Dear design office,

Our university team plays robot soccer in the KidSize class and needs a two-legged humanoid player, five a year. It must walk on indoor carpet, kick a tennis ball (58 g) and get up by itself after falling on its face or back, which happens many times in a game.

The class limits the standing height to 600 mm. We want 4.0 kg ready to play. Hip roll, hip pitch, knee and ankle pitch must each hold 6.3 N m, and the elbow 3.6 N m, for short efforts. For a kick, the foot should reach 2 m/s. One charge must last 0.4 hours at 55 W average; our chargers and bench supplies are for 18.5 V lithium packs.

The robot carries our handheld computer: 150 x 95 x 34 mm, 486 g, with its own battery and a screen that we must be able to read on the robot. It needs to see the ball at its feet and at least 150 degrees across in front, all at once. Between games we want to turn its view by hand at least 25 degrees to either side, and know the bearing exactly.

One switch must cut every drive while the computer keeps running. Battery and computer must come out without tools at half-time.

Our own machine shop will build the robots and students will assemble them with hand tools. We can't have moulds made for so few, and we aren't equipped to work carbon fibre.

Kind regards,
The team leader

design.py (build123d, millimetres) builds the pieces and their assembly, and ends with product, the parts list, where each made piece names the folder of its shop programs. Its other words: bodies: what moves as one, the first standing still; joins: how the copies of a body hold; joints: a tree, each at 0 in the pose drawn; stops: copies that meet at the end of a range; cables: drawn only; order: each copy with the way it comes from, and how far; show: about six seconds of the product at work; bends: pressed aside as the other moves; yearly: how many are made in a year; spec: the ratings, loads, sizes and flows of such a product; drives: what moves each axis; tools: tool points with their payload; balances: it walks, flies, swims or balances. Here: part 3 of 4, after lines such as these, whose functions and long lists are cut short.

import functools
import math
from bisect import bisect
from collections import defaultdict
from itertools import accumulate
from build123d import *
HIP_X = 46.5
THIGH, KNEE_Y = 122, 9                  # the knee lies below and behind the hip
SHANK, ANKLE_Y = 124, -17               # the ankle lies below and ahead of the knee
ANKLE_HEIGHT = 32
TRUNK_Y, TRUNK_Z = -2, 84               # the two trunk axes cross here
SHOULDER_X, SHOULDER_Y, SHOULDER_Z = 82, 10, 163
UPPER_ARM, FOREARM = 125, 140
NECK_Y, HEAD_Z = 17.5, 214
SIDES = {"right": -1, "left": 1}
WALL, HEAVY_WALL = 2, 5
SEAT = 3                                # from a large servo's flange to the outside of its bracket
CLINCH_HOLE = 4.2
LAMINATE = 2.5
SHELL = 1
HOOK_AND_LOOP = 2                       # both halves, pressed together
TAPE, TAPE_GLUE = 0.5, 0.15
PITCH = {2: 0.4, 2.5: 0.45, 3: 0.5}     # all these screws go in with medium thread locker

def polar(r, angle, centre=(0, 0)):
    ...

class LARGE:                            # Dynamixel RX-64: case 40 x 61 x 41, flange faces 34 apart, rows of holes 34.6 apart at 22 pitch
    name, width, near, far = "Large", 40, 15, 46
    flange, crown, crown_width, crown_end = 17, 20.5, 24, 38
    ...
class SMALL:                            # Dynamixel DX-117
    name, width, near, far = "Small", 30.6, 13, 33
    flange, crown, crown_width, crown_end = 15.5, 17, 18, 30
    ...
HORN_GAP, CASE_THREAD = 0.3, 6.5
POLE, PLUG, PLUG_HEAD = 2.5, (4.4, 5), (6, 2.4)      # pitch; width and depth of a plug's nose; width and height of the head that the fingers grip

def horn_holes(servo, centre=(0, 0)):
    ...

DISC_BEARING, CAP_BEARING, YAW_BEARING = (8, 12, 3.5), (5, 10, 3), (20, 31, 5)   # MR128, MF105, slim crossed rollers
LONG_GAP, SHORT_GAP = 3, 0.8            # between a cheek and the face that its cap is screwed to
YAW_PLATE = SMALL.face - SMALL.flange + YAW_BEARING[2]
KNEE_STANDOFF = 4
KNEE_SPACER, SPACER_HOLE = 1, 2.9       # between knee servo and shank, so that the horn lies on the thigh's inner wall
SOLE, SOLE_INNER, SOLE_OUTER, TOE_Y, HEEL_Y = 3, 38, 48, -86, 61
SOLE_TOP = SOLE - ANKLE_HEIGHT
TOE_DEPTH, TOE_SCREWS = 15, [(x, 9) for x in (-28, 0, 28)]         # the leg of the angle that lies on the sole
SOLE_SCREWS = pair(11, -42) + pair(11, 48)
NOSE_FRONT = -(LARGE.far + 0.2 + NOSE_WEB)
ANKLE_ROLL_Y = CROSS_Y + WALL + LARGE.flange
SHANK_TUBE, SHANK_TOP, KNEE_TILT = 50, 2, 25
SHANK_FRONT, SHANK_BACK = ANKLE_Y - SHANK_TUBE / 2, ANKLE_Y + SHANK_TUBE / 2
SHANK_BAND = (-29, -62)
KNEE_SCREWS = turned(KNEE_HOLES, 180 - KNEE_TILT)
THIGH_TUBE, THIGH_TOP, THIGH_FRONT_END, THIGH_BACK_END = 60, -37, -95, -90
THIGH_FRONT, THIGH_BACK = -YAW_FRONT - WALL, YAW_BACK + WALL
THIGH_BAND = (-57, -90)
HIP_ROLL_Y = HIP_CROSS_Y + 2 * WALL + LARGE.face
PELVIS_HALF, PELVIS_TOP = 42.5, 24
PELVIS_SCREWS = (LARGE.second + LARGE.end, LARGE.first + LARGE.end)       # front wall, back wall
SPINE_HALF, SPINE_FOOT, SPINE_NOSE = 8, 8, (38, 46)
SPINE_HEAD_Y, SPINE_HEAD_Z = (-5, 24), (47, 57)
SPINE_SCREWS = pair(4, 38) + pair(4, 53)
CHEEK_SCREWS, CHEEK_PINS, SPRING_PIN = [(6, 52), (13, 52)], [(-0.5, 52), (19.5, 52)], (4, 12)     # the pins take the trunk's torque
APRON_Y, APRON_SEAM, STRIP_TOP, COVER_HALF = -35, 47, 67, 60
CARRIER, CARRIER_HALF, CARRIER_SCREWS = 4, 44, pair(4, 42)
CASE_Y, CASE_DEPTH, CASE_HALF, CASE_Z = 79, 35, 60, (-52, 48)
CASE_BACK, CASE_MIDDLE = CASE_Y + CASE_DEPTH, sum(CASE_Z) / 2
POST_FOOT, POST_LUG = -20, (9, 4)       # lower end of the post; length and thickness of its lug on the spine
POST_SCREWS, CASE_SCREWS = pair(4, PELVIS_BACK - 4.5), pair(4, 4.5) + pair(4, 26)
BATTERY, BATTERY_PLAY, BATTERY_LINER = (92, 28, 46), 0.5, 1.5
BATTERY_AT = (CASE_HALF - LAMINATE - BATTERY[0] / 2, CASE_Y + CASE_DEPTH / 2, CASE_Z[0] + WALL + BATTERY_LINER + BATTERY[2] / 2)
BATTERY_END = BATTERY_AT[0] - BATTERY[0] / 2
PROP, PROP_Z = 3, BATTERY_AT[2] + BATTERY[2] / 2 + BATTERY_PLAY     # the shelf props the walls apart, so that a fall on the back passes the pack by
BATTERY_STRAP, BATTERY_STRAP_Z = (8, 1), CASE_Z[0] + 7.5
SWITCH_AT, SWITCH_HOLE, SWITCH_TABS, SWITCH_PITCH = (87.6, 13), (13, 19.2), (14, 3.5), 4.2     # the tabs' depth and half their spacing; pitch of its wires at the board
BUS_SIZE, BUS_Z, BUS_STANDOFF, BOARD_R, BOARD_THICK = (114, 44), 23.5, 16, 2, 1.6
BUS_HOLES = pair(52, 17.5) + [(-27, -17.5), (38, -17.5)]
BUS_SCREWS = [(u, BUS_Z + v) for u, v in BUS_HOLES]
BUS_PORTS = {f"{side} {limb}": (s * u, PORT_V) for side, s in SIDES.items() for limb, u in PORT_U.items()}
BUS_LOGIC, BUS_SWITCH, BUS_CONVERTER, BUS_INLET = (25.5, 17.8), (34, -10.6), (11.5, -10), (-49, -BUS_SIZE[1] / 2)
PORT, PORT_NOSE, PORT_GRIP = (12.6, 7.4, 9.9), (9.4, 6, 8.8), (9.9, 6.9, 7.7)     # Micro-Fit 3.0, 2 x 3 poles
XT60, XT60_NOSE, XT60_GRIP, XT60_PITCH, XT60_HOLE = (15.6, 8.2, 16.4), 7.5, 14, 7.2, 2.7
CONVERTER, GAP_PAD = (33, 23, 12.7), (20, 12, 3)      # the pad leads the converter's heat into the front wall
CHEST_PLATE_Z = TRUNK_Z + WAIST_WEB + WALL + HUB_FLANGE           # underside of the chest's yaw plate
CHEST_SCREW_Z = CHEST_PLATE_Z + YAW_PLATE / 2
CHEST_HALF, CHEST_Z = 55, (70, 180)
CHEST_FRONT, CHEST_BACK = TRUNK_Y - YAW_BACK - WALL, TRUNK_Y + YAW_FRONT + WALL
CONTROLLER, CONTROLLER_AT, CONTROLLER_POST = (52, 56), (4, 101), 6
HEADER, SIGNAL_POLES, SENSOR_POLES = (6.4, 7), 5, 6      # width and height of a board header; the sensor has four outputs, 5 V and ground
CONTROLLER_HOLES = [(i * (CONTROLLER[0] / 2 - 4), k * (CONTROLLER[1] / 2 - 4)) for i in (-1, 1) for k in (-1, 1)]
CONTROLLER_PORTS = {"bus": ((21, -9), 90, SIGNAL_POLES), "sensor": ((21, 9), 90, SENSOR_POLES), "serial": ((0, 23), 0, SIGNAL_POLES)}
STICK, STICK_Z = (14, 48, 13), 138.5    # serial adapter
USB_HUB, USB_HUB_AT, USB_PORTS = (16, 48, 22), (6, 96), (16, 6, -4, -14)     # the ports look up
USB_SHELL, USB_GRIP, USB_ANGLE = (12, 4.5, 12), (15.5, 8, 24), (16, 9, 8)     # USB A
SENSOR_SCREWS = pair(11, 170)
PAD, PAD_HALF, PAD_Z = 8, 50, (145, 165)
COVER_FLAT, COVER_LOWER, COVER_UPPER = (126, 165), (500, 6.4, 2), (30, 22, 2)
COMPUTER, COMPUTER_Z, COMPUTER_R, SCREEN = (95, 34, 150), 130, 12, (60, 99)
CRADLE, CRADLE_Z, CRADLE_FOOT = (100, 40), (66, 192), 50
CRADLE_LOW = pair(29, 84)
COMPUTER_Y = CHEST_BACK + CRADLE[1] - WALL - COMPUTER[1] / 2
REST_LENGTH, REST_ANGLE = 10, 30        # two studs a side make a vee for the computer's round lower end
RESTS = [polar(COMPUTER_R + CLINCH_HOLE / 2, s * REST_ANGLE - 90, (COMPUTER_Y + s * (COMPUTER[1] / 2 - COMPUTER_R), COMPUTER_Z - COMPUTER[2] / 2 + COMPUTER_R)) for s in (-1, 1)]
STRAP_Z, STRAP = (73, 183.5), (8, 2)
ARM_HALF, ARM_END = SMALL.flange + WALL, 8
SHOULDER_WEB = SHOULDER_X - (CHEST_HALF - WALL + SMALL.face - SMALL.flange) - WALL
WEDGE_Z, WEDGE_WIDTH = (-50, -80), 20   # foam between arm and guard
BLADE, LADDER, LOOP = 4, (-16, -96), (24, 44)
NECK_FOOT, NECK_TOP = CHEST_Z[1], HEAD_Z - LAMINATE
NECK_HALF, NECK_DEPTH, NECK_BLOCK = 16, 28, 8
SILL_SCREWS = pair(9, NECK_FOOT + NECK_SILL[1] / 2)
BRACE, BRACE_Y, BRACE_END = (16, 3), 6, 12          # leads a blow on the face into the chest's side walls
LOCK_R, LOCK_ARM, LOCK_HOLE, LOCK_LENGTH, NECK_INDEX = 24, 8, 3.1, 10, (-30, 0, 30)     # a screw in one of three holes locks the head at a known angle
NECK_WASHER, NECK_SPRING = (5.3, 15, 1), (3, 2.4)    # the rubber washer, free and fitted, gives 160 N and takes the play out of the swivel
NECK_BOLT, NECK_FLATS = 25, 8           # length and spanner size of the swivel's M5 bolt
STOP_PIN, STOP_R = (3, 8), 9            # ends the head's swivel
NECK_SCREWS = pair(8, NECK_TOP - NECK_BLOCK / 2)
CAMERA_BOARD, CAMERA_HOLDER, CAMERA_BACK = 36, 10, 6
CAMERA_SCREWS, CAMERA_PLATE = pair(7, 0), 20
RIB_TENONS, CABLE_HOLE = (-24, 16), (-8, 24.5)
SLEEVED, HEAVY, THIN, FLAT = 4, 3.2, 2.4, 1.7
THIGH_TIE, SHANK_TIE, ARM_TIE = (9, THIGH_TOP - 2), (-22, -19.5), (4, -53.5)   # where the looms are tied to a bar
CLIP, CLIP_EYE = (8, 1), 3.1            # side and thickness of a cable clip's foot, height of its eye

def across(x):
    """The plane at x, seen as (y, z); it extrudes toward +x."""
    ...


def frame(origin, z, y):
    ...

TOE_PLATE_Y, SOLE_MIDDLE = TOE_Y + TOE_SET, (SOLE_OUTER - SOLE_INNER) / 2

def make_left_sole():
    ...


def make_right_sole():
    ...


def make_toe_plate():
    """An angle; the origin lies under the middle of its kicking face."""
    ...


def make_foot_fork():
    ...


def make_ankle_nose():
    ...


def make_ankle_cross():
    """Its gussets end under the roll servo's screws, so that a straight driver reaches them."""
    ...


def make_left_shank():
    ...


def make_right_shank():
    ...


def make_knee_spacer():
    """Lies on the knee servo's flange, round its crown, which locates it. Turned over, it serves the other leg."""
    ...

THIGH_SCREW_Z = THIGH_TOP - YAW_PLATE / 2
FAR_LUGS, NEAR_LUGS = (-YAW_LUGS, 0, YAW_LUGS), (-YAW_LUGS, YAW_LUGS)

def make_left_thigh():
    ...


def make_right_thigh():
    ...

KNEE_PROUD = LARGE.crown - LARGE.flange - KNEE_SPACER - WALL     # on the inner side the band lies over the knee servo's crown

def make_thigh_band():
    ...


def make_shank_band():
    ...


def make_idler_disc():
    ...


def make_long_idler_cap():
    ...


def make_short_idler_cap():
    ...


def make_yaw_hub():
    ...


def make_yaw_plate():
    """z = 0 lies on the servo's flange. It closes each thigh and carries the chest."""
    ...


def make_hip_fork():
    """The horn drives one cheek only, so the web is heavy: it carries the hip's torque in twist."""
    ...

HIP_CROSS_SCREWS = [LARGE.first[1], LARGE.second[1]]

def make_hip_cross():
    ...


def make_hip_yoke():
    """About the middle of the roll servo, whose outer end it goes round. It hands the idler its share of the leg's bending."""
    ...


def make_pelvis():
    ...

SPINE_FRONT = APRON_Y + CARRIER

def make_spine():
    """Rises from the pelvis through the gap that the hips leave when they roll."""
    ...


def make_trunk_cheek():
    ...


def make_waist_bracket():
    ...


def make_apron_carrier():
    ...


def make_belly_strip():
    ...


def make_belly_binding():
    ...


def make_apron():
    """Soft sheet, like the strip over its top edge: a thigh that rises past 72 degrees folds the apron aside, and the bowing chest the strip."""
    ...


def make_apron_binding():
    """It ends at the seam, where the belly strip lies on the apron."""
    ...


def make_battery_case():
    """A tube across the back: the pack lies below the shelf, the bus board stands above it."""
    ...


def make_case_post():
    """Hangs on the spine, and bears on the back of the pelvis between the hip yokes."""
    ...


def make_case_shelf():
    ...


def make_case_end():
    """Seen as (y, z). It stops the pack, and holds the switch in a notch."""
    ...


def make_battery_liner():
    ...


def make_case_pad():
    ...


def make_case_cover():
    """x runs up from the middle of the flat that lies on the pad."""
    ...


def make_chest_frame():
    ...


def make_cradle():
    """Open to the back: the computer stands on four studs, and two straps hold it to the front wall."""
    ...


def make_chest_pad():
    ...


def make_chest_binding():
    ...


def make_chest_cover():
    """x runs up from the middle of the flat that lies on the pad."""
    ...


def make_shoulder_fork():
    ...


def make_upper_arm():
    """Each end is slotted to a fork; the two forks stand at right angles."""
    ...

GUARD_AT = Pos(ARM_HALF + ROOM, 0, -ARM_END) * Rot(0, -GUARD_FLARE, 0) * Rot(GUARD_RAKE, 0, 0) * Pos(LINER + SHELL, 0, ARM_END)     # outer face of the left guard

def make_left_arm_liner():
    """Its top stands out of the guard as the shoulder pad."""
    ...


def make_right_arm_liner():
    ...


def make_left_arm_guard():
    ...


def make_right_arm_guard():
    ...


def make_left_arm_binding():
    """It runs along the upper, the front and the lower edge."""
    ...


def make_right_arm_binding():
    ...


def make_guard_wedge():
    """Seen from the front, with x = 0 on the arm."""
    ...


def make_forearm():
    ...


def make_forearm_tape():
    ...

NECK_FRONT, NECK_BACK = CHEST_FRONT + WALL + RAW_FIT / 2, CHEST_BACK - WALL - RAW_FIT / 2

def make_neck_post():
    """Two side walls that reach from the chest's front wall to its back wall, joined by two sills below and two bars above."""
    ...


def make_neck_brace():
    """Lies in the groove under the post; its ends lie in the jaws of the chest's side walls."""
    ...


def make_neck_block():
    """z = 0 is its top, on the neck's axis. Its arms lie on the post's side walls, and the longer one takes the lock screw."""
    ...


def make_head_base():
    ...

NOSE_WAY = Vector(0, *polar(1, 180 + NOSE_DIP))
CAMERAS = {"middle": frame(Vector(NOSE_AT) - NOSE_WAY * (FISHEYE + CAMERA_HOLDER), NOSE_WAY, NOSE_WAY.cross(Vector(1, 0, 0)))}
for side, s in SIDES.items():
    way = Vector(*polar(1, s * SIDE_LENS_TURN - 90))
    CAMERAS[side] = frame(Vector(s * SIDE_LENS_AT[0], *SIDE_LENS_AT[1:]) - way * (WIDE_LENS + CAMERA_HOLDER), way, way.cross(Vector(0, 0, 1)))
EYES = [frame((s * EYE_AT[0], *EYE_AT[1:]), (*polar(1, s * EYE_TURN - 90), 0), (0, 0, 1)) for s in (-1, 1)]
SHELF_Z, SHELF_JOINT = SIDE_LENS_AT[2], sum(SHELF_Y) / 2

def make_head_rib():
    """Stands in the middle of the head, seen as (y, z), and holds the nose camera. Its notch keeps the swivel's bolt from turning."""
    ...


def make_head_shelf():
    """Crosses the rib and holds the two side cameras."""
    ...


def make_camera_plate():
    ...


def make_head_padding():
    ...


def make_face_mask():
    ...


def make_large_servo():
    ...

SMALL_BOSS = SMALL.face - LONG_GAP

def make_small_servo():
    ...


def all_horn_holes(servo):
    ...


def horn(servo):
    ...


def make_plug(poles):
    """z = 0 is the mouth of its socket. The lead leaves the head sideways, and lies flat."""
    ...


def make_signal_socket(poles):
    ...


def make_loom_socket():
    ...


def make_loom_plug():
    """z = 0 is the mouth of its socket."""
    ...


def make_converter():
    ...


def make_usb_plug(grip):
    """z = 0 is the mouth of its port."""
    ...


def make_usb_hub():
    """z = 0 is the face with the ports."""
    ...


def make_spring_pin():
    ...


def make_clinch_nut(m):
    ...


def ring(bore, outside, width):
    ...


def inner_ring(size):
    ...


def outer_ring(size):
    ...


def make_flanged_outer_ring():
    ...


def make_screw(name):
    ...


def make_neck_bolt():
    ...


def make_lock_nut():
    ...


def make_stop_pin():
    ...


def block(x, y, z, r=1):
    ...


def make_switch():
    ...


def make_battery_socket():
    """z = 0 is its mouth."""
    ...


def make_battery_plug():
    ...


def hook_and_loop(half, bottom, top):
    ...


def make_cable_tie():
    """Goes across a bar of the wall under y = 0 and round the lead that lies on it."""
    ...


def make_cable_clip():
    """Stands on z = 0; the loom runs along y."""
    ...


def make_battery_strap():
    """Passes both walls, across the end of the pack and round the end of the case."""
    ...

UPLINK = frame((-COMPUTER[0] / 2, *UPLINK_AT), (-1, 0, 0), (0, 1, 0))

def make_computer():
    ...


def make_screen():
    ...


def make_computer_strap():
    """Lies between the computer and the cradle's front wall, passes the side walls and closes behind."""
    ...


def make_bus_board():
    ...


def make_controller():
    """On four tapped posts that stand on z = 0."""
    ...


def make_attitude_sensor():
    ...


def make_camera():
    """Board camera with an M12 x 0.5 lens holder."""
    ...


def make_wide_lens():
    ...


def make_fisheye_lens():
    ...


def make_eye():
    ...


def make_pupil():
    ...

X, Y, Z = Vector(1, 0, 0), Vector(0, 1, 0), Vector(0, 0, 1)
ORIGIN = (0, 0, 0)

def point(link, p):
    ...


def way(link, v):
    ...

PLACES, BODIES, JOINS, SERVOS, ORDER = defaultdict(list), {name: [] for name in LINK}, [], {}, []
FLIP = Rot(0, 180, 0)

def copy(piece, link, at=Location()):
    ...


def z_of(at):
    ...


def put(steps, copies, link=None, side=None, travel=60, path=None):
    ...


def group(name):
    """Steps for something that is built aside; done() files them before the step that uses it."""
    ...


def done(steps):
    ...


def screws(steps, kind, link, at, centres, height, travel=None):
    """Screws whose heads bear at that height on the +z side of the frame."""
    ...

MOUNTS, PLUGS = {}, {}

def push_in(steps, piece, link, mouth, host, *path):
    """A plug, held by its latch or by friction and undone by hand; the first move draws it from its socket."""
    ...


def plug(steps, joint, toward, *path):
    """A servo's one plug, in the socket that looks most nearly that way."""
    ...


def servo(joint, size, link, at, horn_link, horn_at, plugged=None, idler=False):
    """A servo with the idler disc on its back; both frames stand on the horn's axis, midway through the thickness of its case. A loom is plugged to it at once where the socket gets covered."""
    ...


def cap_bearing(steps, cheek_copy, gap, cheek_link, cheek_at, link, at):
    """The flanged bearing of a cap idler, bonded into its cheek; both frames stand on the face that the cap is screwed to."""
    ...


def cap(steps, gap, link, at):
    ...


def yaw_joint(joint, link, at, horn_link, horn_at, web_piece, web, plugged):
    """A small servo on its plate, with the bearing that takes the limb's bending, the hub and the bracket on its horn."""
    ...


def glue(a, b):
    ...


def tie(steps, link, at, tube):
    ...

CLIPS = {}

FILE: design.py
def clip(steps, name, link, at, host, *path):
    """The frame stands on the face that the clip is stuck to, with y along the loom."""
    glue(put(steps, copy("Cable clip", link, at), link, path=path or [z_of(at) * 20]), host)
    CLIPS[name] = link, at


def pressed(steps, piece, link, places, host, side, travel):
    for name in put(steps, [copy(piece, link, at) for at in places], link, side, travel):
        JOINS.append([name, host, "press"])


def fork_screws(steps, link, at):
    """A fork's two cheeks, to a large horn and to its idler disc."""
    for side in (at, at * FLIP):
        screws(steps, "Cap screw M2.5x6", link, side, horn_holes(LARGE), LARGE.face + WALL)


def hip_roll_frame(s):
    return frame((s * HIP_X, HIP_ROLL_Y, 0), -Y, -s * X)


def build_leg(side, s):
    hip, fork, thigh, shank, ankle, foot = (f"{side} {name}" for name in ("hip", "hip fork", "thigh", "shank", "ankle", "foot"))
    out, named = s * X, side.capitalize()

    # foot
    nose_at = frame((0, NOSE_FRONT, 0), -Y, Z)
    steps = group(f"{side} foot")
    foot_fork = put(steps, copy("Foot fork", foot))
    cap_bearing(steps, foot_fork, SHORT_GAP, foot, nose_at, ankle, nose_at)
    put(steps, copy(f"{named} sole", foot), foot, -Z, 10)
    screws(steps, "Countersunk screw M3x6", foot, FLIP, SOLE_SCREWS, ANKLE_HEIGHT)
    toe_at = Pos(s * SOLE_MIDDLE, TOE_PLATE_Y, SOLE_TOP)
    put(steps, copy("Toe plate", foot, toe_at), foot, Z, 10)
    screws(steps, "Countersunk screw M3x6", foot, toe_at * FLIP, TOE_SCREWS, SOLE)
    sole_group = done(steps)

    # shank with the knee servo
    knee_x = -s * (SHANK_TUBE / 2 - WALL - KNEE_SPACER - LARGE.flange)
    knee_at, knee_horn = frame((knee_x, 0, 0), -out, (0, *polar(1, 270 - KNEE_TILT))), frame((knee_x, KNEE_Y, -THIGH), -out, Z)
    motor, steps = servo(f"{side} knee", LARGE, shank, knee_at, thigh, knee_horn), group(f"{side} shank")
    tube = put(steps, copy(f"{named} shank", shank))
    knee_cap = frame((s * SHANK_TUBE / 2, 0, 0), out, Z)
    pressed(steps, "Knee standoff", shank, [knee_cap * FLIP], tube, out, 10)
    put(steps, copy("Knee spacer", shank, knee_at * Pos(0, 0, LARGE.flange + KNEE_SPACER / 2) * Rot(0, 90 + 90 * s, 0)), shank, Z, 80)
    put(steps, motor, shank, path=[out * 5.1, Z * 80])
    screws(steps, "Countersunk screw M2.5x8", shank, frame(ORIGIN, -out, Z), [(-s * y, z) for y, z in KNEE_SCREWS], SHANK_TUBE / 2)
    band_at = frame((-s * KNEE_PROUD / 2, SHANK_FRONT - TAPE_GLUE - TAPE, SHANK_BAND[1]), Y, Z)
    glue(put(steps, copy("Shank band", shank, band_at), shank, -Y, 60), tube)
    tie(steps, shank, frame((s * (SHANK_TUBE / 2 - WALL), *SHANK_TIE), (0, 1, 2), -out), tube)
    shank_group = done(steps)

    # thigh with the yaw servo and the hip fork
    yaw_at = frame((0, 0, THIGH_TOP - YAW_PLATE - SMALL.flange), Z, -Y)
    yaw, steps = yaw_joint(f"{side} hip yaw", thigh, yaw_at, fork, yaw_at, "Hip fork", HEAVY_WALL, out), group(f"{side} thigh")
    tube = put(steps, copy(f"{named} thigh", thigh))
    cap_bearing(steps, tube, LONG_GAP, thigh, Pos(0, KNEE_Y, -THIGH) * knee_cap, shank, knee_cap)
    put(steps, yaw, thigh, Z, 50)
    screws(steps, "Cap screw M2.5x8", thigh, frame(ORIGIN, -Y, Z), [(x, THIGH_SCREW_Z) for x in FAR_LUGS], -THIGH_FRONT)
    screws(steps, "Cap screw M2.5x8", thigh, frame(ORIGIN, Y, Z), [(x, THIGH_SCREW_Z) for x in NEAR_LUGS], THIGH_BACK)
    band = glue(copy("Thigh band", thigh, frame((0, THIGH_FRONT - TAPE_GLUE - TAPE, THIGH_BAND[1]), Y, Z)), tube)
    steps.append({"put": [band], "in_place": "wound"})
    tie(steps, thigh, frame((s * THIGH_TUBE / 2, *THIGH_TIE), (0, 1, -1), out), tube)
    thigh_group = done(steps)

    # ankle block, then the leg from the foot up
    roll_at, pitch_at, pitch_horn = frame((0, ANKLE_ROLL_Y, 0), Y, Z), frame(ORIGIN, out, -Y), frame((0, ANKLE_Y, -SHANK), out, Z)
    roll = servo(f"{side} ankle roll", LARGE, ankle, roll_at, foot, roll_at)
    pitch = servo(f"{side} ankle pitch", LARGE, ankle, pitch_at, shank, pitch_horn, idler=True)
    steps = group(f"{side} leg")
    put(steps, roll)
    put(steps, copy("Ankle cross", ankle), ankle, -Y, 20)
    screws(steps, "Button screw M2.5x10", ankle, roll_at * FLIP, LARGE.second + LARGE.end, LARGE.flange + HEAVY_WALL)
    clip(steps, ankle, ankle, frame((0, ANKLE_ROLL_Y - LARGE.crown, LARGE.crown_end - CLIP[0] / 2), -Y, -Z), SERVOS[f"{side} ankle roll"][0])
    put(steps, pitch, ankle, -Y, 40)
    put(steps, copy("Ankle nose", ankle), ankle, -Y, 20)
    for face in (pitch_at, pitch_at * FLIP):
        screws(steps, "Button screw M2.5x8", ankle, face, LARGE.first + LARGE.end, LARGE.flange + SEAT)
    put(steps, sole_group, foot, -Z, 50)
    screws(steps, "Cap screw M2.5x6", foot, roll_at, horn_holes(LARGE), LARGE.face + WALL)
    cap(steps, SHORT_GAP, ankle, nose_at)
    put(steps, shank_group, shank, Z, 70)
    fork_screws(steps, shank, pitch_horn)
    put(steps, thigh_group, thigh, Z, 70)
    screws(steps, "Cap screw M2.5x6", thigh, knee_horn, horn_holes(LARGE), LARGE.face + WALL)
    cap(steps, LONG_GAP, shank, knee_cap)
    plug(steps, f"{side} knee", -Y, 6, Z * 22, -Y * 40)
    plug(steps, f"{side} ankle pitch", Z, 6, Y * 20 + Z * 32, Y * 60 + Z * 25)
    plug(steps, f"{side} ankle roll", out, 30)
    leg_group = done(steps)

    # hip block, which takes the leg
    horn_at, pitch_at = frame((0, HIP_ROLL_Y, 0), -Y, Z), frame(ORIGIN, out, Z)
    roll = servo(f"{side} hip roll", LARGE, "pelvis", hip_roll_frame(s), hip, horn_at, idler=True)
    pitch = servo(f"{side} hip pitch", LARGE, hip, pitch_at, fork, pitch_at, Y, idler=True)
    steps = group(f"{side} hip and leg")
    put(steps, roll)
    put(steps, copy("Hip yoke", hip, Pos(0, HIP_ROLL_Y) * Rot(0, 90 - 90 * s, 0)), hip, out, 40)
    screws(steps, "Cap screw M2.5x6", hip, horn_at * FLIP, horn_holes(LARGE), LARGE.face + WALL)
    put(steps, copy("Hip cross", hip), hip, -Y, 20)
    screws(steps, "Button screw M2.5x8", hip, horn_at, horn_holes(LARGE), LARGE.face + 2 * WALL)
    put(steps, pitch, hip, -Y, 60)
    for face, way_round in ((pitch_at, s), (pitch_at * FLIP, -s)):
        screws(steps, "Button screw M2.5x8", hip, face, [(way_round * u, v) for u, v in HIP_CROSS_SCREWS], LARGE.flange + SEAT)
    clip(steps, hip, hip, frame((s * LARGE.flange, 0, LARGE.crown_end + CLIP[0] / 2), out, -Y), SERVOS[f"{side} hip pitch"][0])
    put(steps, leg_group, fork, -Z, 40)
    fork_screws(steps, fork, frame(ORIGIN, X, Z))
    return done(steps)


def build_arm(side, s):
    shoulder, arm, forearm = (f"{side} {name}" for name in ("shoulder", "arm", "forearm"))
    out = s * X
    roll_at, elbow_at, elbow_horn = frame(ORIGIN, -Y, -Z), frame((0, 0, -UPPER_ARM), out, Z), frame(ORIGIN, out, Z)
    roll = servo(f"{side} shoulder roll", SMALL, arm, roll_at, shoulder, roll_at)
    elbow = servo(f"{side} elbow", SMALL, arm, elbow_at, forearm, elbow_horn)
    steps = group(f"{side} arm")
    tube = put(steps, copy("Upper arm", arm))
    for motor, at, end in ((roll, roll_at, Z), (elbow, elbow_at, -Z)):
        put(steps, motor, arm, end, 40)
        for face in (at, at * FLIP):
            screws(steps, "Cap screw M2x6", arm, face, SMALL.holes, ARM_HALF)
    tie(steps, arm, frame((-s * ARM_HALF, *ARM_TIE), Z, -out), tube)
    blade_at = elbow_horn * Pos(0, 0, SMALL.face)
    blade = put(steps, copy("Forearm", forearm, blade_at), forearm, out, 10)
    screws(steps, "Cap screw M2x8", forearm, blade_at, horn_holes(SMALL), BLADE)
    glue(put(steps, copy("Forearm tape", forearm, blade_at * Pos(0, 0, BLADE)), forearm, out, 10), blade)
    arm_group = done(steps)

    cap_at, steps = frame((0, SMALL_BOSS, 0), Y, Z), group(f"{side} shoulder fork")
    fork = put(steps, copy("Shoulder fork", shoulder, Rot(0, 90 - 90 * s, 0)))
    cap_bearing(steps, fork, LONG_GAP, shoulder, cap_at, arm, cap_at)
    fork_group = done(steps)

    def mount(steps):
        put(steps, fork_group, shoulder, out, 20)
        screws(steps, "Cap screw M2x6", shoulder, frame(ORIGIN, out, Z), horn_holes(SMALL), -SHOULDER_WEB)
        put(steps, arm_group, shoulder, out, 40)
        screws(steps, "Cap screw M2x6", shoulder, roll_at, horn_holes(SMALL), SMALL.face + WALL)
        cap(steps, LONG_GAP, arm, cap_at)
        plug(steps, f"{side} shoulder roll", -out, 7.6, Y * 70)
        plug(steps, f"{side} elbow", Y)
        origin, inward, up = (Vector(s * v.X, v.Y, v.Z) for v in (GUARD_AT.position, z_of(GUARD_AT * Rot(0, -90, 0)), z_of(GUARD_AT)))
        guard_at = frame(origin, inward, up)
        cover = group(f"{side} arm guard")
        guard = put(cover, copy(f"{side.capitalize()} arm guard", arm, guard_at))
        glue(put(cover, copy(f"{side.capitalize()} arm liner", arm, guard_at * Pos(0, 0, SHELL)), arm, up, 70), guard)
        wedge = glue(put(cover, copy("Guard wedge", arm, frame(out * ARM_HALF, -s * Y, Z)), arm, inward, 60), guard)
        tape = glue(put(steps, copy("Arm hook-and-loop", arm, frame(out * ARM_HALF, out, Z)), arm, out, 10), tube)
        glue(put(cover, copy(f"{side.capitalize()} arm binding", arm, guard_at * Pos(0, 0, -TAPE)), arm, up, 130), guard)
        put(steps, done(cover), arm, out, 60)
        glue(wedge, tape)
    return mount

def build_chest():
    inner = CHEST_HALF - WALL
    yaw_at = frame((0, TRUNK_Y, CHEST_PLATE_Z + YAW_PLATE + SMALL.flange), -Z, Y)
    yaw = yaw_joint("trunk yaw", "chest", yaw_at, "waist", Pos(0, -TRUNK_Y, -TRUNK_Z) * yaw_at, "Waist bracket", WALL, -X)
    pitch_at = frame(ORIGIN, X, Z)
    pitch = servo("trunk pitch", LARGE, "waist", pitch_at, "pelvis", Pos(0, TRUNK_Y, TRUNK_Z) * pitch_at, idler=True)
    waist = group("waist")
    put(waist, yaw)
    put(waist, pitch, "waist", -Z, 30)
    for face in (pitch_at, pitch_at * FLIP):
        screws(waist, "Button screw M2.5x8", "waist", face, LARGE.second, LARGE.flange + SEAT)
    for s, x in ((-1, -LARGE.face - WALL), (1, LARGE.face)):
        put(waist, copy("Trunk cheek", "pelvis", Location(across(x))), "pelvis", s * X, 10)
    fork_screws(waist, "pelvis", frame((0, TRUNK_Y, TRUNK_Z), X, Z))
    waist_group = done(waist)

    front, back = frame(ORIGIN, -Y, Z), frame(ORIGIN, Y, Z)
    holder = group("cradle")
    cradle = put(holder, copy("Cradle", "chest"))
    for s in (-1, 1):
        pressed(holder, "Rest stud", "chest", [frame((s * CRADLE[0] / 2, *at), -s * X, Z) for at in RESTS], cradle, s * X, REST_LENGTH + 2)
    cradle_group = done(holder)

    steps = group("chest")
    tube = put(steps, copy("Chest frame", "chest"))
    for nut in put(steps, [copy("Clinch nut", "chest", front * Pos(u, v, WALL - CHEST_BACK)) for u, v in CRADLE_LOW], "chest", -Y, 70):
        JOINS.append([nut, tube, "press"])
    left_wall, hub_at = frame((inner, *CONTROLLER_AT), -X, Z), Pos(USB_HUB[0] / 2 - inner, *USB_HUB_AT)
    controller = put(steps, copy("Controller", "chest", left_wall), "chest", path=[-X * 3, -Z * 70])
    screws(steps, "Cap screw M2.5x6", "chest", left_wall * FLIP, CONTROLLER_HOLES, WALL)
    hub = glue(put(steps, copy("USB hub", "chest", hub_at), "chest", path=[X * 3, -Z * 40]), tube)
    glue(put(steps, copy("Serial adapter", "chest", Pos(inner - STICK[0] / 2, CONTROLLER_AT[0], STICK_Z)), "chest", path=[-X * 3, Z * 60]), tube)
    for side, s in SIDES.items():
        x = inner - SMALL.flange
        at = frame((s * x, SHOULDER_Y, SHOULDER_Z), s * X, -Y)
        motor = servo(f"{side} shoulder pitch", SMALL, "chest", at, f"{side} shoulder", frame((s * (x - SHOULDER_X), 0, 0), s * X, Z))
        put(steps, motor, "chest", path=[-s * X * 5.5, Z * 45])
        screws(steps, "Cap screw M2x6", "chest", at, SMALL.holes, SMALL.flange + WALL)
        clip(steps, f"{side} shoulder", "chest", frame((s * (x - 2), SHOULDER_Y + SMALL.near, SHOULDER_Z), Y, Z), SERVOS[f"{side} shoulder pitch"][0], Y, Z * 35)
    put(steps, waist_group, "chest", -Z, 150)
    screws(steps, "Cap screw M2.5x8", "chest", front, [(x, CHEST_SCREW_Z) for x in NEAR_LUGS], -CHEST_FRONT)
    put(steps, copy("Attitude sensor", "chest", frame((0, CHEST_FRONT + WALL, 0), Y, Z)), "chest", Z, 40)
    screws(steps, "Cap screw M2x6", "chest", front, SENSOR_SCREWS, -CHEST_FRONT)
    put(steps, copy("Neck brace", "chest", Pos(0, BRACE_Y, NECK_FOOT)), "chest", Z, 12)
    put(steps, copy("Neck post", "chest"), "chest", Z, 12)
    screws(steps, "Button screw M3x8", "chest", front, SILL_SCREWS, -CHEST_FRONT)
    put(steps, cradle_group, "chest", Y, 20)
    screws(steps, "Button screw M2.5x10", "chest", back, [(x, CHEST_SCREW_Z) for x in FAR_LUGS], CHEST_BACK + WALL)
    screws(steps, "Button screw M2.5x6", "chest", back, CRADLE_LOW, CHEST_BACK + WALL)
    screws(steps, "Countersunk screw M3x10", "chest", back, SILL_SCREWS, CHEST_BACK + WALL)
    for side in SIDES:
        plug(steps, f"{side} shoulder pitch", Z, 40)
    plug(steps, "trunk pitch", -Y)
    for name, (at, turn, poles) in CONTROLLER_PORTS.items():
        piece = "Sensor plug" if poles == SENSOR_POLES else "Signal plug"
        PLUGS[name] = push_in(steps, piece, "chest", left_wall * Location((*at, CONTROLLER_POST + BOARD_THICK + HEADER[1]), turn), controller, 5.5, -Y * 60)

    def plug_usb(steps):
        for k, y in enumerate(USB_PORTS):
            PLUGS[f"USB {k + 1}"] = push_in(steps, "USB plug", "chest", hub_at * Pos(0, y), hub, USB_SHELL[2] + 0.3, -Y * 80)
    return done(steps), tube, plug_usb


BUS = frame((0, CASE_BACK - BUS_STANDOFF, BUS_Z), -Y, Z)
BUS_FACE = BUS * Pos(0, 0, BOARD_THICK)
INLET = BUS_FACE * frame((*BUS_INLET, XT60[1] / 2), -Y, Z)


def build_case():
    steps, sockets = group("bus board"), {}
    board = put(steps, copy("Bus board", "pelvis", BUS))
    parts = [(name, "Loom socket", BUS_FACE * Pos(*at)) for name, at in BUS_PORTS.items()]
    parts += [("logic", "Signal socket", BUS_FACE * Pos(*BUS_LOGIC)), ("converter", "Converter", BUS_FACE * Pos(*BUS_CONVERTER)), ("battery", "Battery socket", INLET)]
    for name, piece, at in parts:
        sockets[name] = put(steps, copy(piece, "pelvis", at), "pelvis", -Y, 15)
        JOINS.append([sockets[name], board, "solder"])
    glue(put(steps, copy("Thermal pad", "pelvis", BUS_FACE * Pos(*BUS_CONVERTER, CONVERTER[2] + GAP_PAD[2] / 2)), "pelvis", -Y, 10), sockets["converter"])
    board_group = done(steps)

    steps, back = group("battery case"), frame((0, CASE_BACK, 0), -Y, Z)
    case = put(steps, copy("Battery case", "pelvis"))
    pressed(steps, "Standoff", "pelvis", [back * Pos(*at) for at in BUS_SCREWS], case, Y, BUS_STANDOFF + 4)
    put(steps, copy("Case post", "pelvis"), "pelvis", -Y, 10)
    screws(steps, "Button screw M3x8", "pelvis", frame(ORIGIN, Y, Z), CASE_SCREWS, CASE_Y + WALL, CASE_DEPTH + 10)
    glue(put(steps, copy("Case shelf", "pelvis", Pos(0, 0, PROP_Z)), "pelvis", X, 105), case)
    glue(put(steps, copy("Battery liner", "pelvis", frame((*BATTERY_AT[:2], CASE_Z[0] + WALL), Z, X)), "pelvis", X, 105), case)
    put(steps, board_group, "pelvis", path=[-Y * 0.5, -X * 125])
    screws(steps, "Button screw M3x6", "pelvis", BUS_FACE, BUS_HOLES, 0, 25)
    end = glue(put(steps, copy("Case end", "pelvis", Location(across(CASE_HALF - LAMINATE))), "pelvis", X, 10), case)
    JOINS.append([put(steps, copy("Switch", "pelvis", frame((CASE_HALF, *SWITCH_AT), X, Y)), "pelvis", X, 25), end, "snap"])
    pad = glue(put(steps, copy("Case pad", "pelvis", back * Pos(0, CASE_MIDDLE, -PAD)), "pelvis", Y, 15), case)
    glue(put(steps, copy("Case cover", "pelvis", frame((0, CASE_BACK + PAD + SHELL, CASE_MIDDLE), -Y, X)), "pelvis", Y, 15), pad)
    return done(steps), case, sockets


def build_head():
    steps = group("head")
    base = put(steps, copy("Head base", "head"))
    put(steps, copy("Neck bolt", "head"), "head", Z, 26)
    cameras = {}
    for name, at in CAMERAS.items():
        unit = group(f"{name} camera")
        put(unit, copy("Camera", "head", at))
        plate = put(unit, copy("Camera plate", "head", at * Pos(0, 0, -CAMERA_BACK - LAMINATE)), "head", -z_of(at), 10)
        screws(unit, "Cap screw M2x6", "head", at * FLIP, CAMERA_SCREWS, CAMERA_BACK + LAMINATE)
        if name != "middle":
            put(unit, copy("Wide lens", "head", at * Pos(0, 0, CAMERA_HOLDER)), "head", z_of(at), 12)
        cameras[name] = done(unit), plate
    carrier = group("camera carrier")
    rib = put(carrier, copy("Head rib", "head", frame(ORIGIN, X, Z)))
    shelf = glue(put(carrier, copy("Head shelf", "head", Pos(0, 0, SHELF_Z)), "head", -Y, 40), rib)
    for name, (unit, plate) in cameras.items():
        put(carrier, unit, "head", z_of(CAMERAS[name]), 30)
        glue(plate, rib if name == "middle" else shelf)
    put(steps, done(carrier), "head", Z, 20)
    glue(rib, base)
    padding = glue(put(steps, copy("Head padding", "head"), "head", Y, 100), base)
    mask = glue(put(steps, copy("Face mask", "head"), "head", -Y, 90), padding)     # peelable double-sided tape, to reach the cameras
    put(steps, copy("Fisheye lens", "head", CAMERAS["middle"] * Pos(0, 0, CAMERA_HOLDER)), "head", NOSE_WAY, 45)
    for at in EYES:
        glue(put(steps, [copy("Eye", "head", at), copy("Pupil", "head", at)], "head", z_of(at), 10)[0], mask)

    # the swivel: the lock nut takes out its play, and the lock screw holds its angle
    swivel, (free, fitted), thick, under = group("neck block"), NECK_SPRING, NECK_WASHER[2], -LAMINATE - NECK_BLOCK
    block = put(swivel, copy("Neck block", "chest", Pos(0, NECK_Y, NECK_TOP)))
    JOINS.append([put(swivel, copy("Stop pin", "chest", Pos(0, NECK_Y - STOP_R, HEAD_Z - 0.3 - STOP_PIN[1])), "chest", Z, 10), block, "press"])
    put(steps, done(swivel), "head", -Z, NECK_BOLT)
    for piece, top in (("Nylon washer", under), ("Rubber washer", under - thick + (free - fitted) / 2), ("Large washer", under - thick - fitted), ("Lock nut", under - 2 * thick - fitted)):
        put(steps, copy(piece, "head", Pos(0, 0, top) * FLIP), "head", -Z, NECK_BOLT)
    screws(steps, f"Cap screw M3x{LOCK_LENGTH}", "lock screw", Pos(LOCK_R, NECK_Y, NECK_TOP) * FLIP, [(0, 0)], NECK_BLOCK)
    return done(steps), (base, block)


def build_robot():
    legs = {side: build_leg(side, s) for side, s in SIDES.items()}
    arms = [build_arm(side, s) for side, s in SIDES.items()]
    chest, chest_frame, plug_usb = build_chest()
    head, neck = build_head()
    case_group, case, sockets = build_case()
    steps = []
    put(steps, copy("Pelvis", "pelvis"))
    spine = put(steps, copy("Spine", "pelvis"), "pelvis", Z, 20)
    screws(steps, "Button screw M3x10", "pelvis", FLIP, SPINE_SCREWS, WALL - PELVIS_TOP)
    for side, s in SIDES.items():
        clip(steps, f"{side} spine", "pelvis", frame((s * SPINE_HALF, sum(SPINE_HEAD_Y) / 2, sum(SPINE_NOSE) / 2), s * X, -Y), spine)
        put(steps, legs[side], "pelvis", s * X, 70)
        for face, holes in zip((hip_roll_frame(s), hip_roll_frame(s) * FLIP), PELVIS_SCREWS):
            screws(steps, "Button screw M2.5x8", "pelvis", face, holes, LARGE.flange + SEAT)
        plug(steps, f"{side} hip roll", Z, 45)
    put(steps, case_group, "pelvis", Y, 25)
    screws(steps, "Button screw M3x10", "pelvis", Location(), POST_SCREWS, PELVIS_TOP + SPINE_FOOT + POST_LUG[1])
    put(steps, chest, "waist", Z, 60)
    for s in (-1, 1):
        cheek_face = frame((s * (LARGE.face + WALL), 0, 0), s * X, Z)
        screws(steps, "Button screw M3x8", "pelvis", cheek_face, [(s * y, z) for y, z in CHEEK_SCREWS], 0)
        for pin in put(steps, [copy("Spring pin", "pelvis", cheek_face * Pos(s * y, z)) for y, z in CHEEK_PINS], "pelvis", s * X, 15):
            JOINS.extend([pin, host, "press"] for host in (spine, f"Trunk cheek-{1 if s < 0 else 2}"))
    for name, (u, v) in BUS_PORTS.items():
        way_out = math.copysign(30, u) * X if "leg" in name else Z * 190
        PLUGS[name] = push_in(steps, "Loom plug", "pelvis", BUS_FACE * Pos(u, v, PORT[2]), sockets[name], PORT_NOSE[2] + 8.5, way_out)
    PLUGS["logic"] = push_in(steps, "Signal plug", "pelvis", BUS_FACE * Pos(*BUS_LOGIC, HEADER[1]), sockets["logic"], 18, Z * 190)

    # arms, head and computer
    for mount in arms:
        mount(steps)
    put(steps, head, "head", Z, 30)
    for end in (-1, 1):
        screws(steps, "Cap screw M2.5x8", "chest", frame((0, NECK_Y, 0), end * Y, Z), NECK_SCREWS, NECK_DEPTH / 2 if end < 0 else NECK_BACK - NECK_Y)
    plug_usb(steps)
    computer_at = Pos(0, COMPUTER_Y, COMPUTER_Z)
    computer, screen = put(steps, [copy("Computer", "chest", computer_at), copy("Screen", "chest", computer_at)], "chest", path=[Z * 3, Y * 80])
    glue(screen, computer)              # they come as one unit
    for z in STRAP_Z:
        strap = copy("Computer strap", "chest", Pos(0, COMPUTER_Y, z))
        steps.append({"put": [strap], "in_place": "tied"})
        JOINS.extend([[strap, computer, "tie"], [strap, "Cradle-1", "glue"]])     # each strap is stuck to the cradle, and opens to let the computer out
    PLUGS["uplink"] = push_in(steps, "USB angle plug", "chest", UPLINK, computer, 15, Y * 50)

    # battery and covers
    put(steps, copy("Battery", "pelvis", Pos(BATTERY_AT)), "pelvis", -X, 125)
    push_in(steps, "Battery plug", "pelvis", INLET, sockets["battery"], XT60_NOSE + 1, -X * 30)
    strap = copy("Battery strap", "pelvis", Pos(0, 0, BATTERY_STRAP_Z))
    steps.append({"put": [strap], "in_place": "tied"})
    JOINS.append([strap, case, "tie"])
    front = frame(ORIGIN, -Y, Z)
    carrier = put(steps, copy("Apron carrier", "pelvis", front * Pos(0, 0, -SPINE_FRONT)), "pelvis", -Y, 10)
    screws(steps, "Countersunk screw M2.5x8", "pelvis", front, CARRIER_SCREWS, -APRON_Y)
    apron = glue(put(steps, copy("Apron", "pelvis", front * Pos(0, 0, -APRON_Y)), "pelvis", -Y, 10), carrier)
    strip = glue(put(steps, copy("Belly strip", "pelvis", front * Pos(0, 0, SHELL - APRON_Y)), "pelvis", -Y, 10), apron)
    for piece, layers, sheet in (("Apron binding", 1, apron), ("Belly binding", 2, strip)):
        glue(put(steps, copy(piece, "pelvis", front * Pos(0, 0, layers * SHELL - APRON_Y)), "pelvis", -Y, 10), sheet)
    tape = glue(put(steps, copy("Chest hook-and-loop", "chest", front * Pos(0, 0, -CHEST_FRONT)), "chest", -Y, 15), chest_frame)
    pad = glue(put(steps, copy("Chest pad", "chest", front * Pos(0, 0, HOOK_AND_LOOP - CHEST_FRONT)), "chest", -Y, 15), tape)
    cover_at, (r, angle, flat) = frame((0, CHEST_FRONT - HOOK_AND_LOOP - PAD - SHELL, sum(COVER_FLAT) / 2), Y, X), COVER_UPPER
    cover = glue(put(steps, copy("Chest cover", "chest", cover_at), "chest", -Y, 20), pad)
    edge_at = cover_at * Pos((COVER_FLAT[1] - COVER_FLAT[0]) / 2, 0, r + SHELL) * Rot(0, -angle, 0) * Pos(flat / 2, 0, -r - SHELL - TAPE)
    glue(put(steps, copy("Chest binding", "chest", edge_at), "chest", -Y, 10), cover)
    ORDER.extend(steps)
    return neck


NECK_FRICTION = build_robot()


# ================================================================ cables
# Rails
#   18.5 V (21 full), 3 A mean, 39 A with every servo stalled: pack (57 A), XT60 (60 A), 40 A fuse at the inlet, two transistors side by side.
#       The rocker (the stop) switches their gates, and so cuts all drives. It feeds the eleven large servos, 2.2 A each at their peak, and both converters.
#   16 V, 18 A: converter on the bus board, to the nine small servos, 1.8 A each at their peak.
#   5 V, 0.5 A: converter on the bus board, to its RS-485 transceiver, the controller and the attitude sensor.
#   5 V USB, 0.5 A a port: the computer's own battery, to the hub, the three cameras and the serial adapter.
# Each servo holds its driver and its potentiometer, and has no brake. Six ports (8.5 A a contact) each have both servo rails, two returns and the RS-485 pair:
#   each leg: knee, ankle pitch, ankle roll 6.6 A (fuse 8 A); hip yaw 1.8 A (2.5 A)
#   each hip: roll, pitch 4.4 A (5 A)
#   right arm: trunk yaw, shoulder pitch, shoulder roll, elbow 7.2 A (8 A)
#   left arm: trunk pitch 2.2 A (2.5 A); shoulder pitch, shoulder roll, elbow 5.4 A (6.3 A)
# A loom has four thin-wall power cores of 0.75 mm2, 1.4 across, and the two data cores of 0.08 mm2, 0.6 across, in a sleeve 0.3 thick.
# A flat lead (0.5 mm2) is spliced in for each servo, so that a 3 A plug feeds one servo only.
# The pack's own leads stay inside the battery case: whatever crosses a joint is fused.
# The attitude sensor's six cores carry 5 V, ground and its outputs to four analogue inputs of the controller, which talks to the computer through the serial adapter.
# Between its clips and ties each loom has slack for the whole travel; least length and the most that is needed:
#   hip roll 96 and 90, hip 117 and 96, knee 132 and 108, ankle 127 and 117, waist 173 and 164, shoulder 220 and 200. The cameras' slack lies in the head.
CABLES = []


def cable(d, *stops, finish="black rubber"):
    """Each stop is a link, a point on it and, if the neighbours don't give it, the heading."""
    spots = [Vector(point(link, p)) for link, p, *_ in stops]
    through = []
    for k, (link, _, *heading) in enumerate(stops):
        before, after = spots[k] - spots[max(k - 1, 0)], spots[min(k + 1, len(spots) - 1)] - spots[k]
        ahead = Vector(way(link, heading[0])) if heading else before * (after.length or 1) ** 2 + after * (before.length or 1) ** 2
        through.append([link, [round(v, 2) for v in spots[k]], [round(v, 3) for v in ahead.normalized()]])
    CABLES.append({"d": d, "finish": finish, "through": through})


def along(link, *points, s=1):
    return [(link, (s * x, y, z)) for x, y, z in points]


def into(name, heading):
    """The end of a lead in a plug that it enters from the side."""
    link, mouth = PLUGS[name]
    return link, (mouth * Pos(0, 0, PLUG_HEAD[1] / 2)).position - heading * PLUG_HEAD[0] / 2, heading


def behind(name, length, way=1):
    """The back of a straight plug; the lead runs out of it, or with way = -1 into it."""
    link, mouth = PLUGS[name]
    return link, (mouth * Pos(0, 0, length)).position, way * z_of(mouth)


def clipped(name):
    link, at = CLIPS[name]
    return link, (at * Pos(0, 0, CLIP_EYE)).position, z_of(at * Rot(-90, 0, 0))


def wire_leg(side, s):
    """The loom loops outside the hip and crosses the front of the knee; a flat lead goes on to the ankle."""
    hip, thigh, shank, ankle = (f"{side} {name}" for name in ("hip", "thigh", "shank", "ankle"))
    out, knee_tie = s * X, (shank, (s * (SHANK_TUBE - SLEEVED - 2 * WALL) / 2, *SHANK_TIE), -Z)
    loop = {"right": along(hip, (-28, -17, 39), (-43, -18, 14), (-47, 1, -7)), "left": along(hip, (28, -15, 41), (49, -19, 30), (50, -6, 1))}[side]
    thigh_tie = (thigh, (s * (THIGH_TUBE + SLEEVED) / 2, *THIGH_TIE), -Z)
    bow = {"right": along(thigh, (-17, 0, -80), (-8, -15, -96)) + along(shank, (-8, -27, 11)), "left": along(thigh, (17, 1, -80), (3, -14, -98)) + along(shank, (6, -25, 14))}[side]
    cable(SLEEVED, behind(f"{side} leg", PORT_GRIP[2]), *along("pelvis", (55, 60, 39), s=s), *along(hip, (31, 36, 50), s=s), clipped(hip), *loop,
          thigh_tie, *along(thigh, (23, 13, -64), s=s), *bow, knee_tie)
    cable(FLAT, thigh_tie, *along(thigh, (25, 6, -54), (19, -9, -54), s=s), into(f"{side} hip yaw", -Z))
    cable(FLAT, knee_tie[:2], *along(shank, (16, -27, -10), s=s), into(f"{side} knee", -out))
    cable(FLAT, knee_tie, *along(shank, (17, -31, -47), (-2, -32, -54), (-19, -28, -63), s=s), *along(ankle, (-9, -8, 48), s=s), clipped(ankle),
          *along(ankle, (5, 5, 23), (8, -11, 21), s=s), into(f"{side} ankle pitch", -out))
    cable(FLAT, clipped(ankle), *along(ankle, (2, 1, 21), (17, -2, 27), (21, 23, 19), s=s), into(f"{side} ankle roll", Y))

    port = behind(f"{side} hip", PORT_GRIP[2])
    cable(FLAT, port, *along("pelvis", (45, 54, 29), (37, 41, 25), s=s), into(f"{side} hip roll", Y))
    cable(FLAT, port, *along("pelvis", (32, 58, 31), (36, 40, 35), s=s), *along(hip, (-1, 24, 44), (6, 22, 24), s=s), into(f"{side} hip pitch", -out))


def wire_arm(side, s):
    """The loom stays under the computer's swing, rises through the trunk's pitch axis and arches over the shoulder."""
    arm = f"{side} arm"
    out, tied = s * X, (arm, (-s * (ARM_HALF + SLEEVED / 2), *ARM_TIE), -Z)
    bend, shoulder, top = [clipped(f"{side} spine"), *along("pelvis", (15, -19, 47), (32, -18, 72), s=s)], clipped(f"{side} shoulder"), along("chest", (19, 7, 188), s=s)
    arch = {"right": along("chest", (-35, -16, 186), (-57, -21, 191)) + along(arm, (13, -38, -8), (23, -31, -18), (24, -7, -33)),
            "left": along("chest", (28, -12, 187), (50, -12, 190), (64, 20, 196)) + along(arm, (-10, 35, 12), (-21, 27, -13), (-22, 12, -32))}[side]
    cable(SLEEVED, behind(arm, PORT_GRIP[2]), *along("pelvis", (15, 57, 31), (13, 40, 33), s=s), *bend, *along("waist", (34, 8, 3), s=s),
          *along("chest", (33, 27, 129), s=s), shoulder, *along("chest", (26, 22, 183), s=s), *top, *arch, tied)
    cable(FLAT, *top, *along("chest", (19, -7, 182), s=s), into(f"{side} shoulder pitch", out))
    cable(FLAT, tied[:2], *along(arm, (-20, 21, -37), (-19, 16, -24), s=s), into(f"{side} shoulder roll", -Y))
    cable(FLAT, tied, *along(arm, (-19, 17, -80), (-16, 19, -101), s=s), into(f"{side} elbow", out))
    if side == "left":
        cable(FLAT, *bend, *along("waist", (34, -1, 0), (29, -13, 14), (15, -22, 18)), into("trunk pitch", -X))
    else:
        cable(FLAT, (*shoulder[:2], -Z), *along("chest", (-33, 27, 151), (-26, 26, 148), (-17, 20, 154)), into("trunk yaw", Z))


def wire_battery():
    for pole, finish in ((-1, "red rubber"), (1, "black rubber")):
        x, y, z = (INLET * Pos(pole * XT60_PITCH / 2, 0, XT60_GRIP)).position
        arc = [polar(BATTERY_END - x, 180 + a, (BATTERY_END, z)) for a in (0, 45, 90)]
        cable(HEAVY, *[("pelvis", (u, y, v), heading) for (u, v), heading in zip(arc, (-Z, X - Z, X))], finish=finish)
        cable(FLAT, ("pelvis", (CASE_HALF - SWITCH_TABS[0] - 3, SWITCH_AT[0], SWITCH_AT[1] + pole * SWITCH_TABS[1]), -X),
              ("pelvis", (BUS_FACE * Pos(BUS_SWITCH[0], BUS_SWITCH[1] + pole * SWITCH_PITCH / 2)).position, Y))


def wire_logic():
    link, start, up = into("logic", Z)
    cable(FLAT, (link, start, -up), *along("pelvis", (26, 82, 29), (18, 59, 26), (15, 38, 29), (15, 11, 42), (17, -17, 44), (33, -16, 62)), *along("chest", (33, -32, 77), (36, -29, 89)), into("bus", Y))
    cable(FLAT, ("chest", (15, CHEST_FRONT + WALL + 3.5, 153), (1, 1, -0.4)), *along("chest", (21, -12, 148), (25, -4, 137), (33, 0, 119)), into("sensor", -Y), finish="grey rubber")
    adapter = CHEST_HALF - WALL - STICK[0]
    cable(FLAT, ("chest", (adapter, 24, STICK_Z + 3), -X), *along("chest", (28, 11, 142)), into("serial", -Z))
    cable(THIN, ("chest", (adapter, -10, STICK_Z), -X), *along("chest", (23, -22, 132), (5, -33, 123), (-25, -24, 133), (-40, -13, 132)), behind("USB 4", USB_GRIP[2], -1))
    link, end, _ = behind("uplink", USB_ANGLE[2] / 2)
    cable(THIN, ("chest", (USB_HUB[0] / 2 + WALL - CHEST_HALF, USB_HUB_AT[0] + 18, USB_HUB_AT[1] - USB_HUB[2]), -Z), *along("chest", (-51, 32, 60), (-57, 53, 70)), (link, end - Z * USB_ANGLE[0] / 2, Z))


def wire_cameras():
    ways = {"right": along("head", (-13, -14, 38), (-9, 13, 23)), "left": along("head", (0, -12, 36), (-6, 13, 21)), "middle": along("head", (-12, -40, 79), (-9, -8, 66), (-8, 20, 33))}
    down = {"right": along("chest", (-34, 29, 197), (-50, 25, 176), (-48, 30, 146)), "middle": along("chest", (-34, 31, 195), (-48, 28, 181), (-45, 26, 147)), "left": along("chest", (-31, 28, 195), (-44, 27, 179), (-42, 26, 146), (-43, 9, 135))}
    for k, (name, (u, v)) in enumerate({"right": (-1.5, -0.9), "middle": (0, 1.7), "left": (1.5, -0.9)}.items()):
        at = CAMERAS[name]
        start = at * Pos(0, 0, -BOARD_THICK)
        cable(THIN, ("head", start.position - (X if name == "middle" else Z) * 14.5, -z_of(at)), *ways[name], ("head", (CABLE_HOLE[0] + u, CABLE_HOLE[1] + v, -1), -Z),
              *down[name], behind(f"USB {k + 1}", USB_GRIP[2], -1), finish="#3d86d6 rubber")


for side, s in SIDES.items():
    wire_leg(side, s)
    wire_arm(side, s)
wire_battery()
wire_logic()
wire_cameras()


def copies(piece, shape):
    return [at * shape for at in PLACES[piece]]


if __name__ == "__main__":
    assembly = Compound(children=[
        *copies("Foot fork", make_foot_fork()),  # Foot fork
        *copies("Cap bearing inner ring", inner_ring(CAP_BEARING)),  # Cap bearing inner ring
        *copies("Cap bearing outer ring", make_flanged_outer_ring()),  # Cap bearing outer ring
        *copies("Right sole", make_right_sole()),  # Right sole
        *copies("Large servo", make_large_servo()),  # Large servo
        *copies("Large horn", horn(LARGE)),  # Large horn
        *copies("Servo plug", make_plug(4)),  # Servo plug
        *copies("Right shank", make_right_shank()),  # Right shank
        *copies("Shank band", make_shank_band()),  # Shank band
        *copies("Small servo", make_small_servo()),  # Small servo
        *copies("Small horn", horn(SMALL)),  # Small horn
        *copies("Yaw plate", make_yaw_plate()),  # Yaw plate
        *copies("Yaw bearing inner ring", inner_ring(YAW_BEARING)),  # Yaw bearing inner ring
        *copies("Yaw bearing outer ring", outer_ring(YAW_BEARING)),  # Yaw bearing outer ring
        *copies("Yaw hub", make_yaw_hub()),  # Yaw hub
        *copies("Hip fork", make_hip_fork()),  # Hip fork
        *copies("Right thigh", make_right_thigh()),  # Right thigh
        *copies("Thigh band", make_thigh_band()),  # Thigh band
        *copies("Cable tie", make_cable_tie()),  # Cable tie
        *copies("Disc bearing inner ring", inner_ring(DISC_BEARING)),  # Disc bearing inner ring
        *copies("Disc bearing outer ring", outer_ring(DISC_BEARING)),  # Disc bearing outer ring
        *copies("Idler disc", make_idler_disc()),  # Idler disc
        *copies("Ankle cross", make_ankle_cross()),  # Ankle cross
        *copies("Ankle nose", make_ankle_nose()),  # Ankle nose
        *copies("Short idler cap", make_short_idler_cap()),  # Short idler cap
        *copies("Toe plate", make_toe_plate()),  # Toe plate
        *copies("Knee standoff", ring(3, CLINCH_HOLE, KNEE_STANDOFF)),  # Knee standoff
        *copies("Knee spacer", make_knee_spacer()),  # Knee spacer
        *copies("Cable clip", make_cable_clip()),  # Cable clip
        *copies("Long idler cap", make_long_idler_cap()),  # Long idler cap
        *copies("Hip yoke", make_hip_yoke()),  # Hip yoke
        *copies("Hip cross", make_hip_cross()),  # Hip cross
        *copies("Left sole", make_left_sole()),  # Left sole
        *copies("Left shank", make_left_shank()),  # Left shank
        *copies("Left thigh", make_left_thigh()),  # Left thigh
        *copies("Upper arm", make_upper_arm()),  # Upper arm
        *copies("Forearm", make_forearm()),  # Forearm
        *copies("Forearm tape", make_forearm_tape()),  # Forearm tape
        *copies("Shoulder fork", make_shoulder_fork()),  # Shoulder fork
        *copies("Waist bracket", make_waist_bracket()),  # Waist bracket
        *copies("Trunk cheek", make_trunk_cheek()),  # Trunk cheek
        *copies("Neck post", make_neck_post()),  # Neck post
        *copies("Chest frame", make_chest_frame()),  # Chest frame
        *copies("Neck brace", make_neck_brace()),  # Neck brace
        *copies("Standoff", ring(3, CLINCH_HOLE, BUS_STANDOFF)),  # Standoff
        *copies("Bus board", make_bus_board()),  # Bus board
        *copies("Converter", make_converter()),  # Converter
        *copies("Thermal pad", Box(*GAP_PAD)),  # Thermal pad
        *copies("Loom socket", make_loom_socket()),  # Loom socket
        *copies("Loom plug", make_loom_plug()),  # Loom plug
        *copies("Signal socket", make_signal_socket(SIGNAL_POLES)),  # Signal socket
        *copies("Signal plug", make_plug(SIGNAL_POLES)),  # Signal plug
        *copies("Sensor plug", make_plug(SENSOR_POLES)),  # Sensor plug
        *copies("Controller", make_controller()),  # Controller
        *copies("USB hub", make_usb_hub()),  # USB hub
        *copies("USB plug", make_usb_plug(USB_GRIP)),  # USB plug
        *copies("USB angle plug", make_usb_plug(USB_ANGLE)),  # USB angle plug
        *copies("Serial adapter", block(*STICK)),  # Serial adapter
        *copies("Neck block", make_neck_block()),  # Neck block
        *copies("Stop pin", make_stop_pin()),  # Stop pin
        *copies("Attitude sensor", make_attitude_sensor()),  # Attitude sensor
        *copies("Cradle", make_cradle()),  # Cradle
        *copies("Rest stud", ring(3, CLINCH_HOLE, REST_LENGTH)),  # Rest stud
        *copies("Clinch nut", make_clinch_nut(2.5)),  # Clinch nut
        *copies("Pelvis", make_pelvis()),  # Pelvis
        *copies("Spine", make_spine()),  # Spine
        *copies("Spring pin", make_spring_pin()),  # Spring pin
        *copies("Computer", make_computer()),  # Computer
        *copies("Screen", make_screen()),  # Screen
        *copies("Computer strap", make_computer_strap()),  # Computer strap
        *copies("Right arm guard", make_right_arm_guard()),  # Right arm guard
        *copies("Right arm liner", make_right_arm_liner()),  # Right arm liner
        *copies("Right arm binding", make_right_arm_binding()),  # Right arm binding
        *copies("Guard wedge", make_guard_wedge()),  # Guard wedge
        *copies("Arm hook-and-loop", hook_and_loop(ARM_HALF, *WEDGE_Z)),  # Arm hook-and-loop
        *copies("Left arm guard", make_left_arm_guard()),  # Left arm guard
        *copies("Left arm liner", make_left_arm_liner()),  # Left arm liner
        *copies("Left arm binding", make_left_arm_binding()),  # Left arm binding
        *copies("Head base", make_head_base()),  # Head base
        *copies("Neck bolt", make_neck_bolt()),  # Neck bolt
        *copies("Camera", make_camera()),  # Camera
        *copies("Camera plate", make_camera_plate()),  # Camera plate
        *copies("Wide lens", make_wide_lens()),  # Wide lens
        *copies("Head rib", make_head_rib()),  # Head rib
        *copies("Head shelf", make_head_shelf()),  # Head shelf
        *copies("Head padding", make_head_padding()),  # Head padding
        *copies("Face mask", make_face_mask()),  # Face mask
        *copies("Fisheye lens", make_fisheye_lens()),  # Fisheye lens
        *copies("Eye", make_eye()),  # Eye
        *copies("Pupil", make_pupil()),  # Pupil
        *copies("Nylon washer", ring(*NECK_WASHER)),  # Nylon washer
        *copies("Rubber washer", ring(*NECK_WASHER[:2], NECK_SPRING[0])),  # Rubber washer
        *copies("Large washer", ring(*NECK_WASHER)),  # Large washer
        *copies("Lock nut", make_lock_nut()),  # Lock nut
        *copies("Battery case", make_battery_case()),  # Battery case
        *copies("Case post", make_case_post()),  # Case post
        *copies("Case shelf", make_case_shelf()),  # Case shelf
        *copies("Case end", make_case_end()),  # Case end
        *copies("Case pad", make_case_pad()),  # Case pad
        *copies("Case cover", make_case_cover()),  # Case cover
        *copies("Battery liner", make_battery_liner()),  # Battery liner
        *copies("Switch", make_switch()),  # Switch
        *copies("Battery socket", make_battery_socket()),  # Battery socket
        *copies("Battery", block(*BATTERY, 2)),  # Battery
        *copies("Battery plug", make_battery_plug()),  # Battery plug
        *copies("Battery strap", make_battery_strap()),  # Battery strap
        *copies("Apron carrier", make_apron_carrier()),  # Apron carrier

        *copies("Apron", make_apron()),  # Apron
        *copies("Belly strip", make_belly_strip()),  # Belly strip
        *copies("Apron binding", make_apron_binding()),  # Apron binding
        *copies("Belly binding", make_belly_binding()),  # Belly binding
        *copies("Chest hook-and-loop", hook_and_loop(PAD_HALF, *PAD_Z)),  # Chest hook-and-loop
        *copies("Chest pad", make_chest_pad()),  # Chest pad
        *copies("Chest cover", make_chest_cover()),  # Chest cover
        *copies("Chest binding", make_chest_binding()),  # Chest binding
        *copies("Button screw M2.5x10", make_screw("Button screw M2.5x10")),  # Button screw M2.5x10
        *copies("Button screw M2.5x6", make_screw("Button screw M2.5x6")),  # Button screw M2.5x6
        *copies("Button screw M2.5x8", make_screw("Button screw M2.5x8")),  # Button screw M2.5x8
        *copies("Button screw M3x10", make_screw("Button screw M3x10")),  # Button screw M3x10
        *copies("Button screw M3x12", make_screw("Button screw M3x12")),  # Button screw M3x12
        *copies("Button screw M3x6", make_screw("Button screw M3x6")),  # Button screw M3x6
        *copies("Button screw M3x8", make_screw("Button screw M3x8")),  # Button screw M3x8
        *copies("Cap screw M2.5x6", make_screw("Cap screw M2.5x6")),  # Cap screw M2.5x6
        *copies("Cap screw M2.5x8", make_screw("Cap screw M2.5x8")),  # Cap screw M2.5x8
        *copies("Cap screw M2x10", make_screw("Cap screw M2x10")),  # Cap screw M2x10
        *copies("Cap screw M2x12", make_screw("Cap screw M2x12")),  # Cap screw M2x12
        *copies("Cap screw M2x16", make_screw("Cap screw M2x16")),  # Cap screw M2x16
        *copies("Cap screw M2x6", make_screw("Cap screw M2x6")),  # Cap screw M2x6
        *copies("Cap screw M2x8", make_screw("Cap screw M2x8")),  # Cap screw M2x8
        *copies("Cap screw M3x10", make_screw("Cap screw M3x10")),  # Cap screw M3x10
        *copies("Countersunk screw M2.5x8", make_screw("Countersunk screw M2.5x8")),  # Countersunk screw M2.5x8
        *copies("Countersunk screw M3x10", make_screw("Countersunk screw M3x10")),  # Countersunk screw M3x10
        *copies("Countersunk screw M3x6", make_screw("Countersunk screw M3x6")),  # Countersunk screw M3x6
    ])


# ================================================================ product
def made(names, material, finish, **more):
    return {name: {"folder": name.lower().replace(" ", "_"), "material": material, "finish": finish, **more} for name in names}


def threads(centres, m, top, bottom, pitch=None, male=False):
    return [{"male": male, "d": m, "pitch": pitch or PITCH[m], "from": [u, v, top], "to": [u, v, bottom]} for u, v in centres]


def servo_pieces(size, sold_as, grams, horn_grams, more=()):
    holes = [t for s in (-1, 1) for t in threads(size.holes, size.m, s * size.flange, s * (size.flange - CASE_THREAD))]
    return {f"{size.name} servo": {"bought": sold_as, "finish": "#1b1b1d plastic", "grams": grams - horn_grams, "threads": [*holes, *more]},
            f"{size.name} horn": {"bought": sold_as, "finish": "aluminium", "material": "aluminium 6061-T6", "grams": horn_grams,
                                  "threads": threads(all_horn_holes(size), size.m, size.face, size.flange + HORN_GAP)}}


def bearing_pieces(name, sold_as, grams):
    return {f"{name} {part} ring": {"bought": sold_as, "finish": "steel", "material": "bearing steel 100Cr6", "grams": grams * share} for part, share in (("inner", 0.4), ("outer", 0.6))}
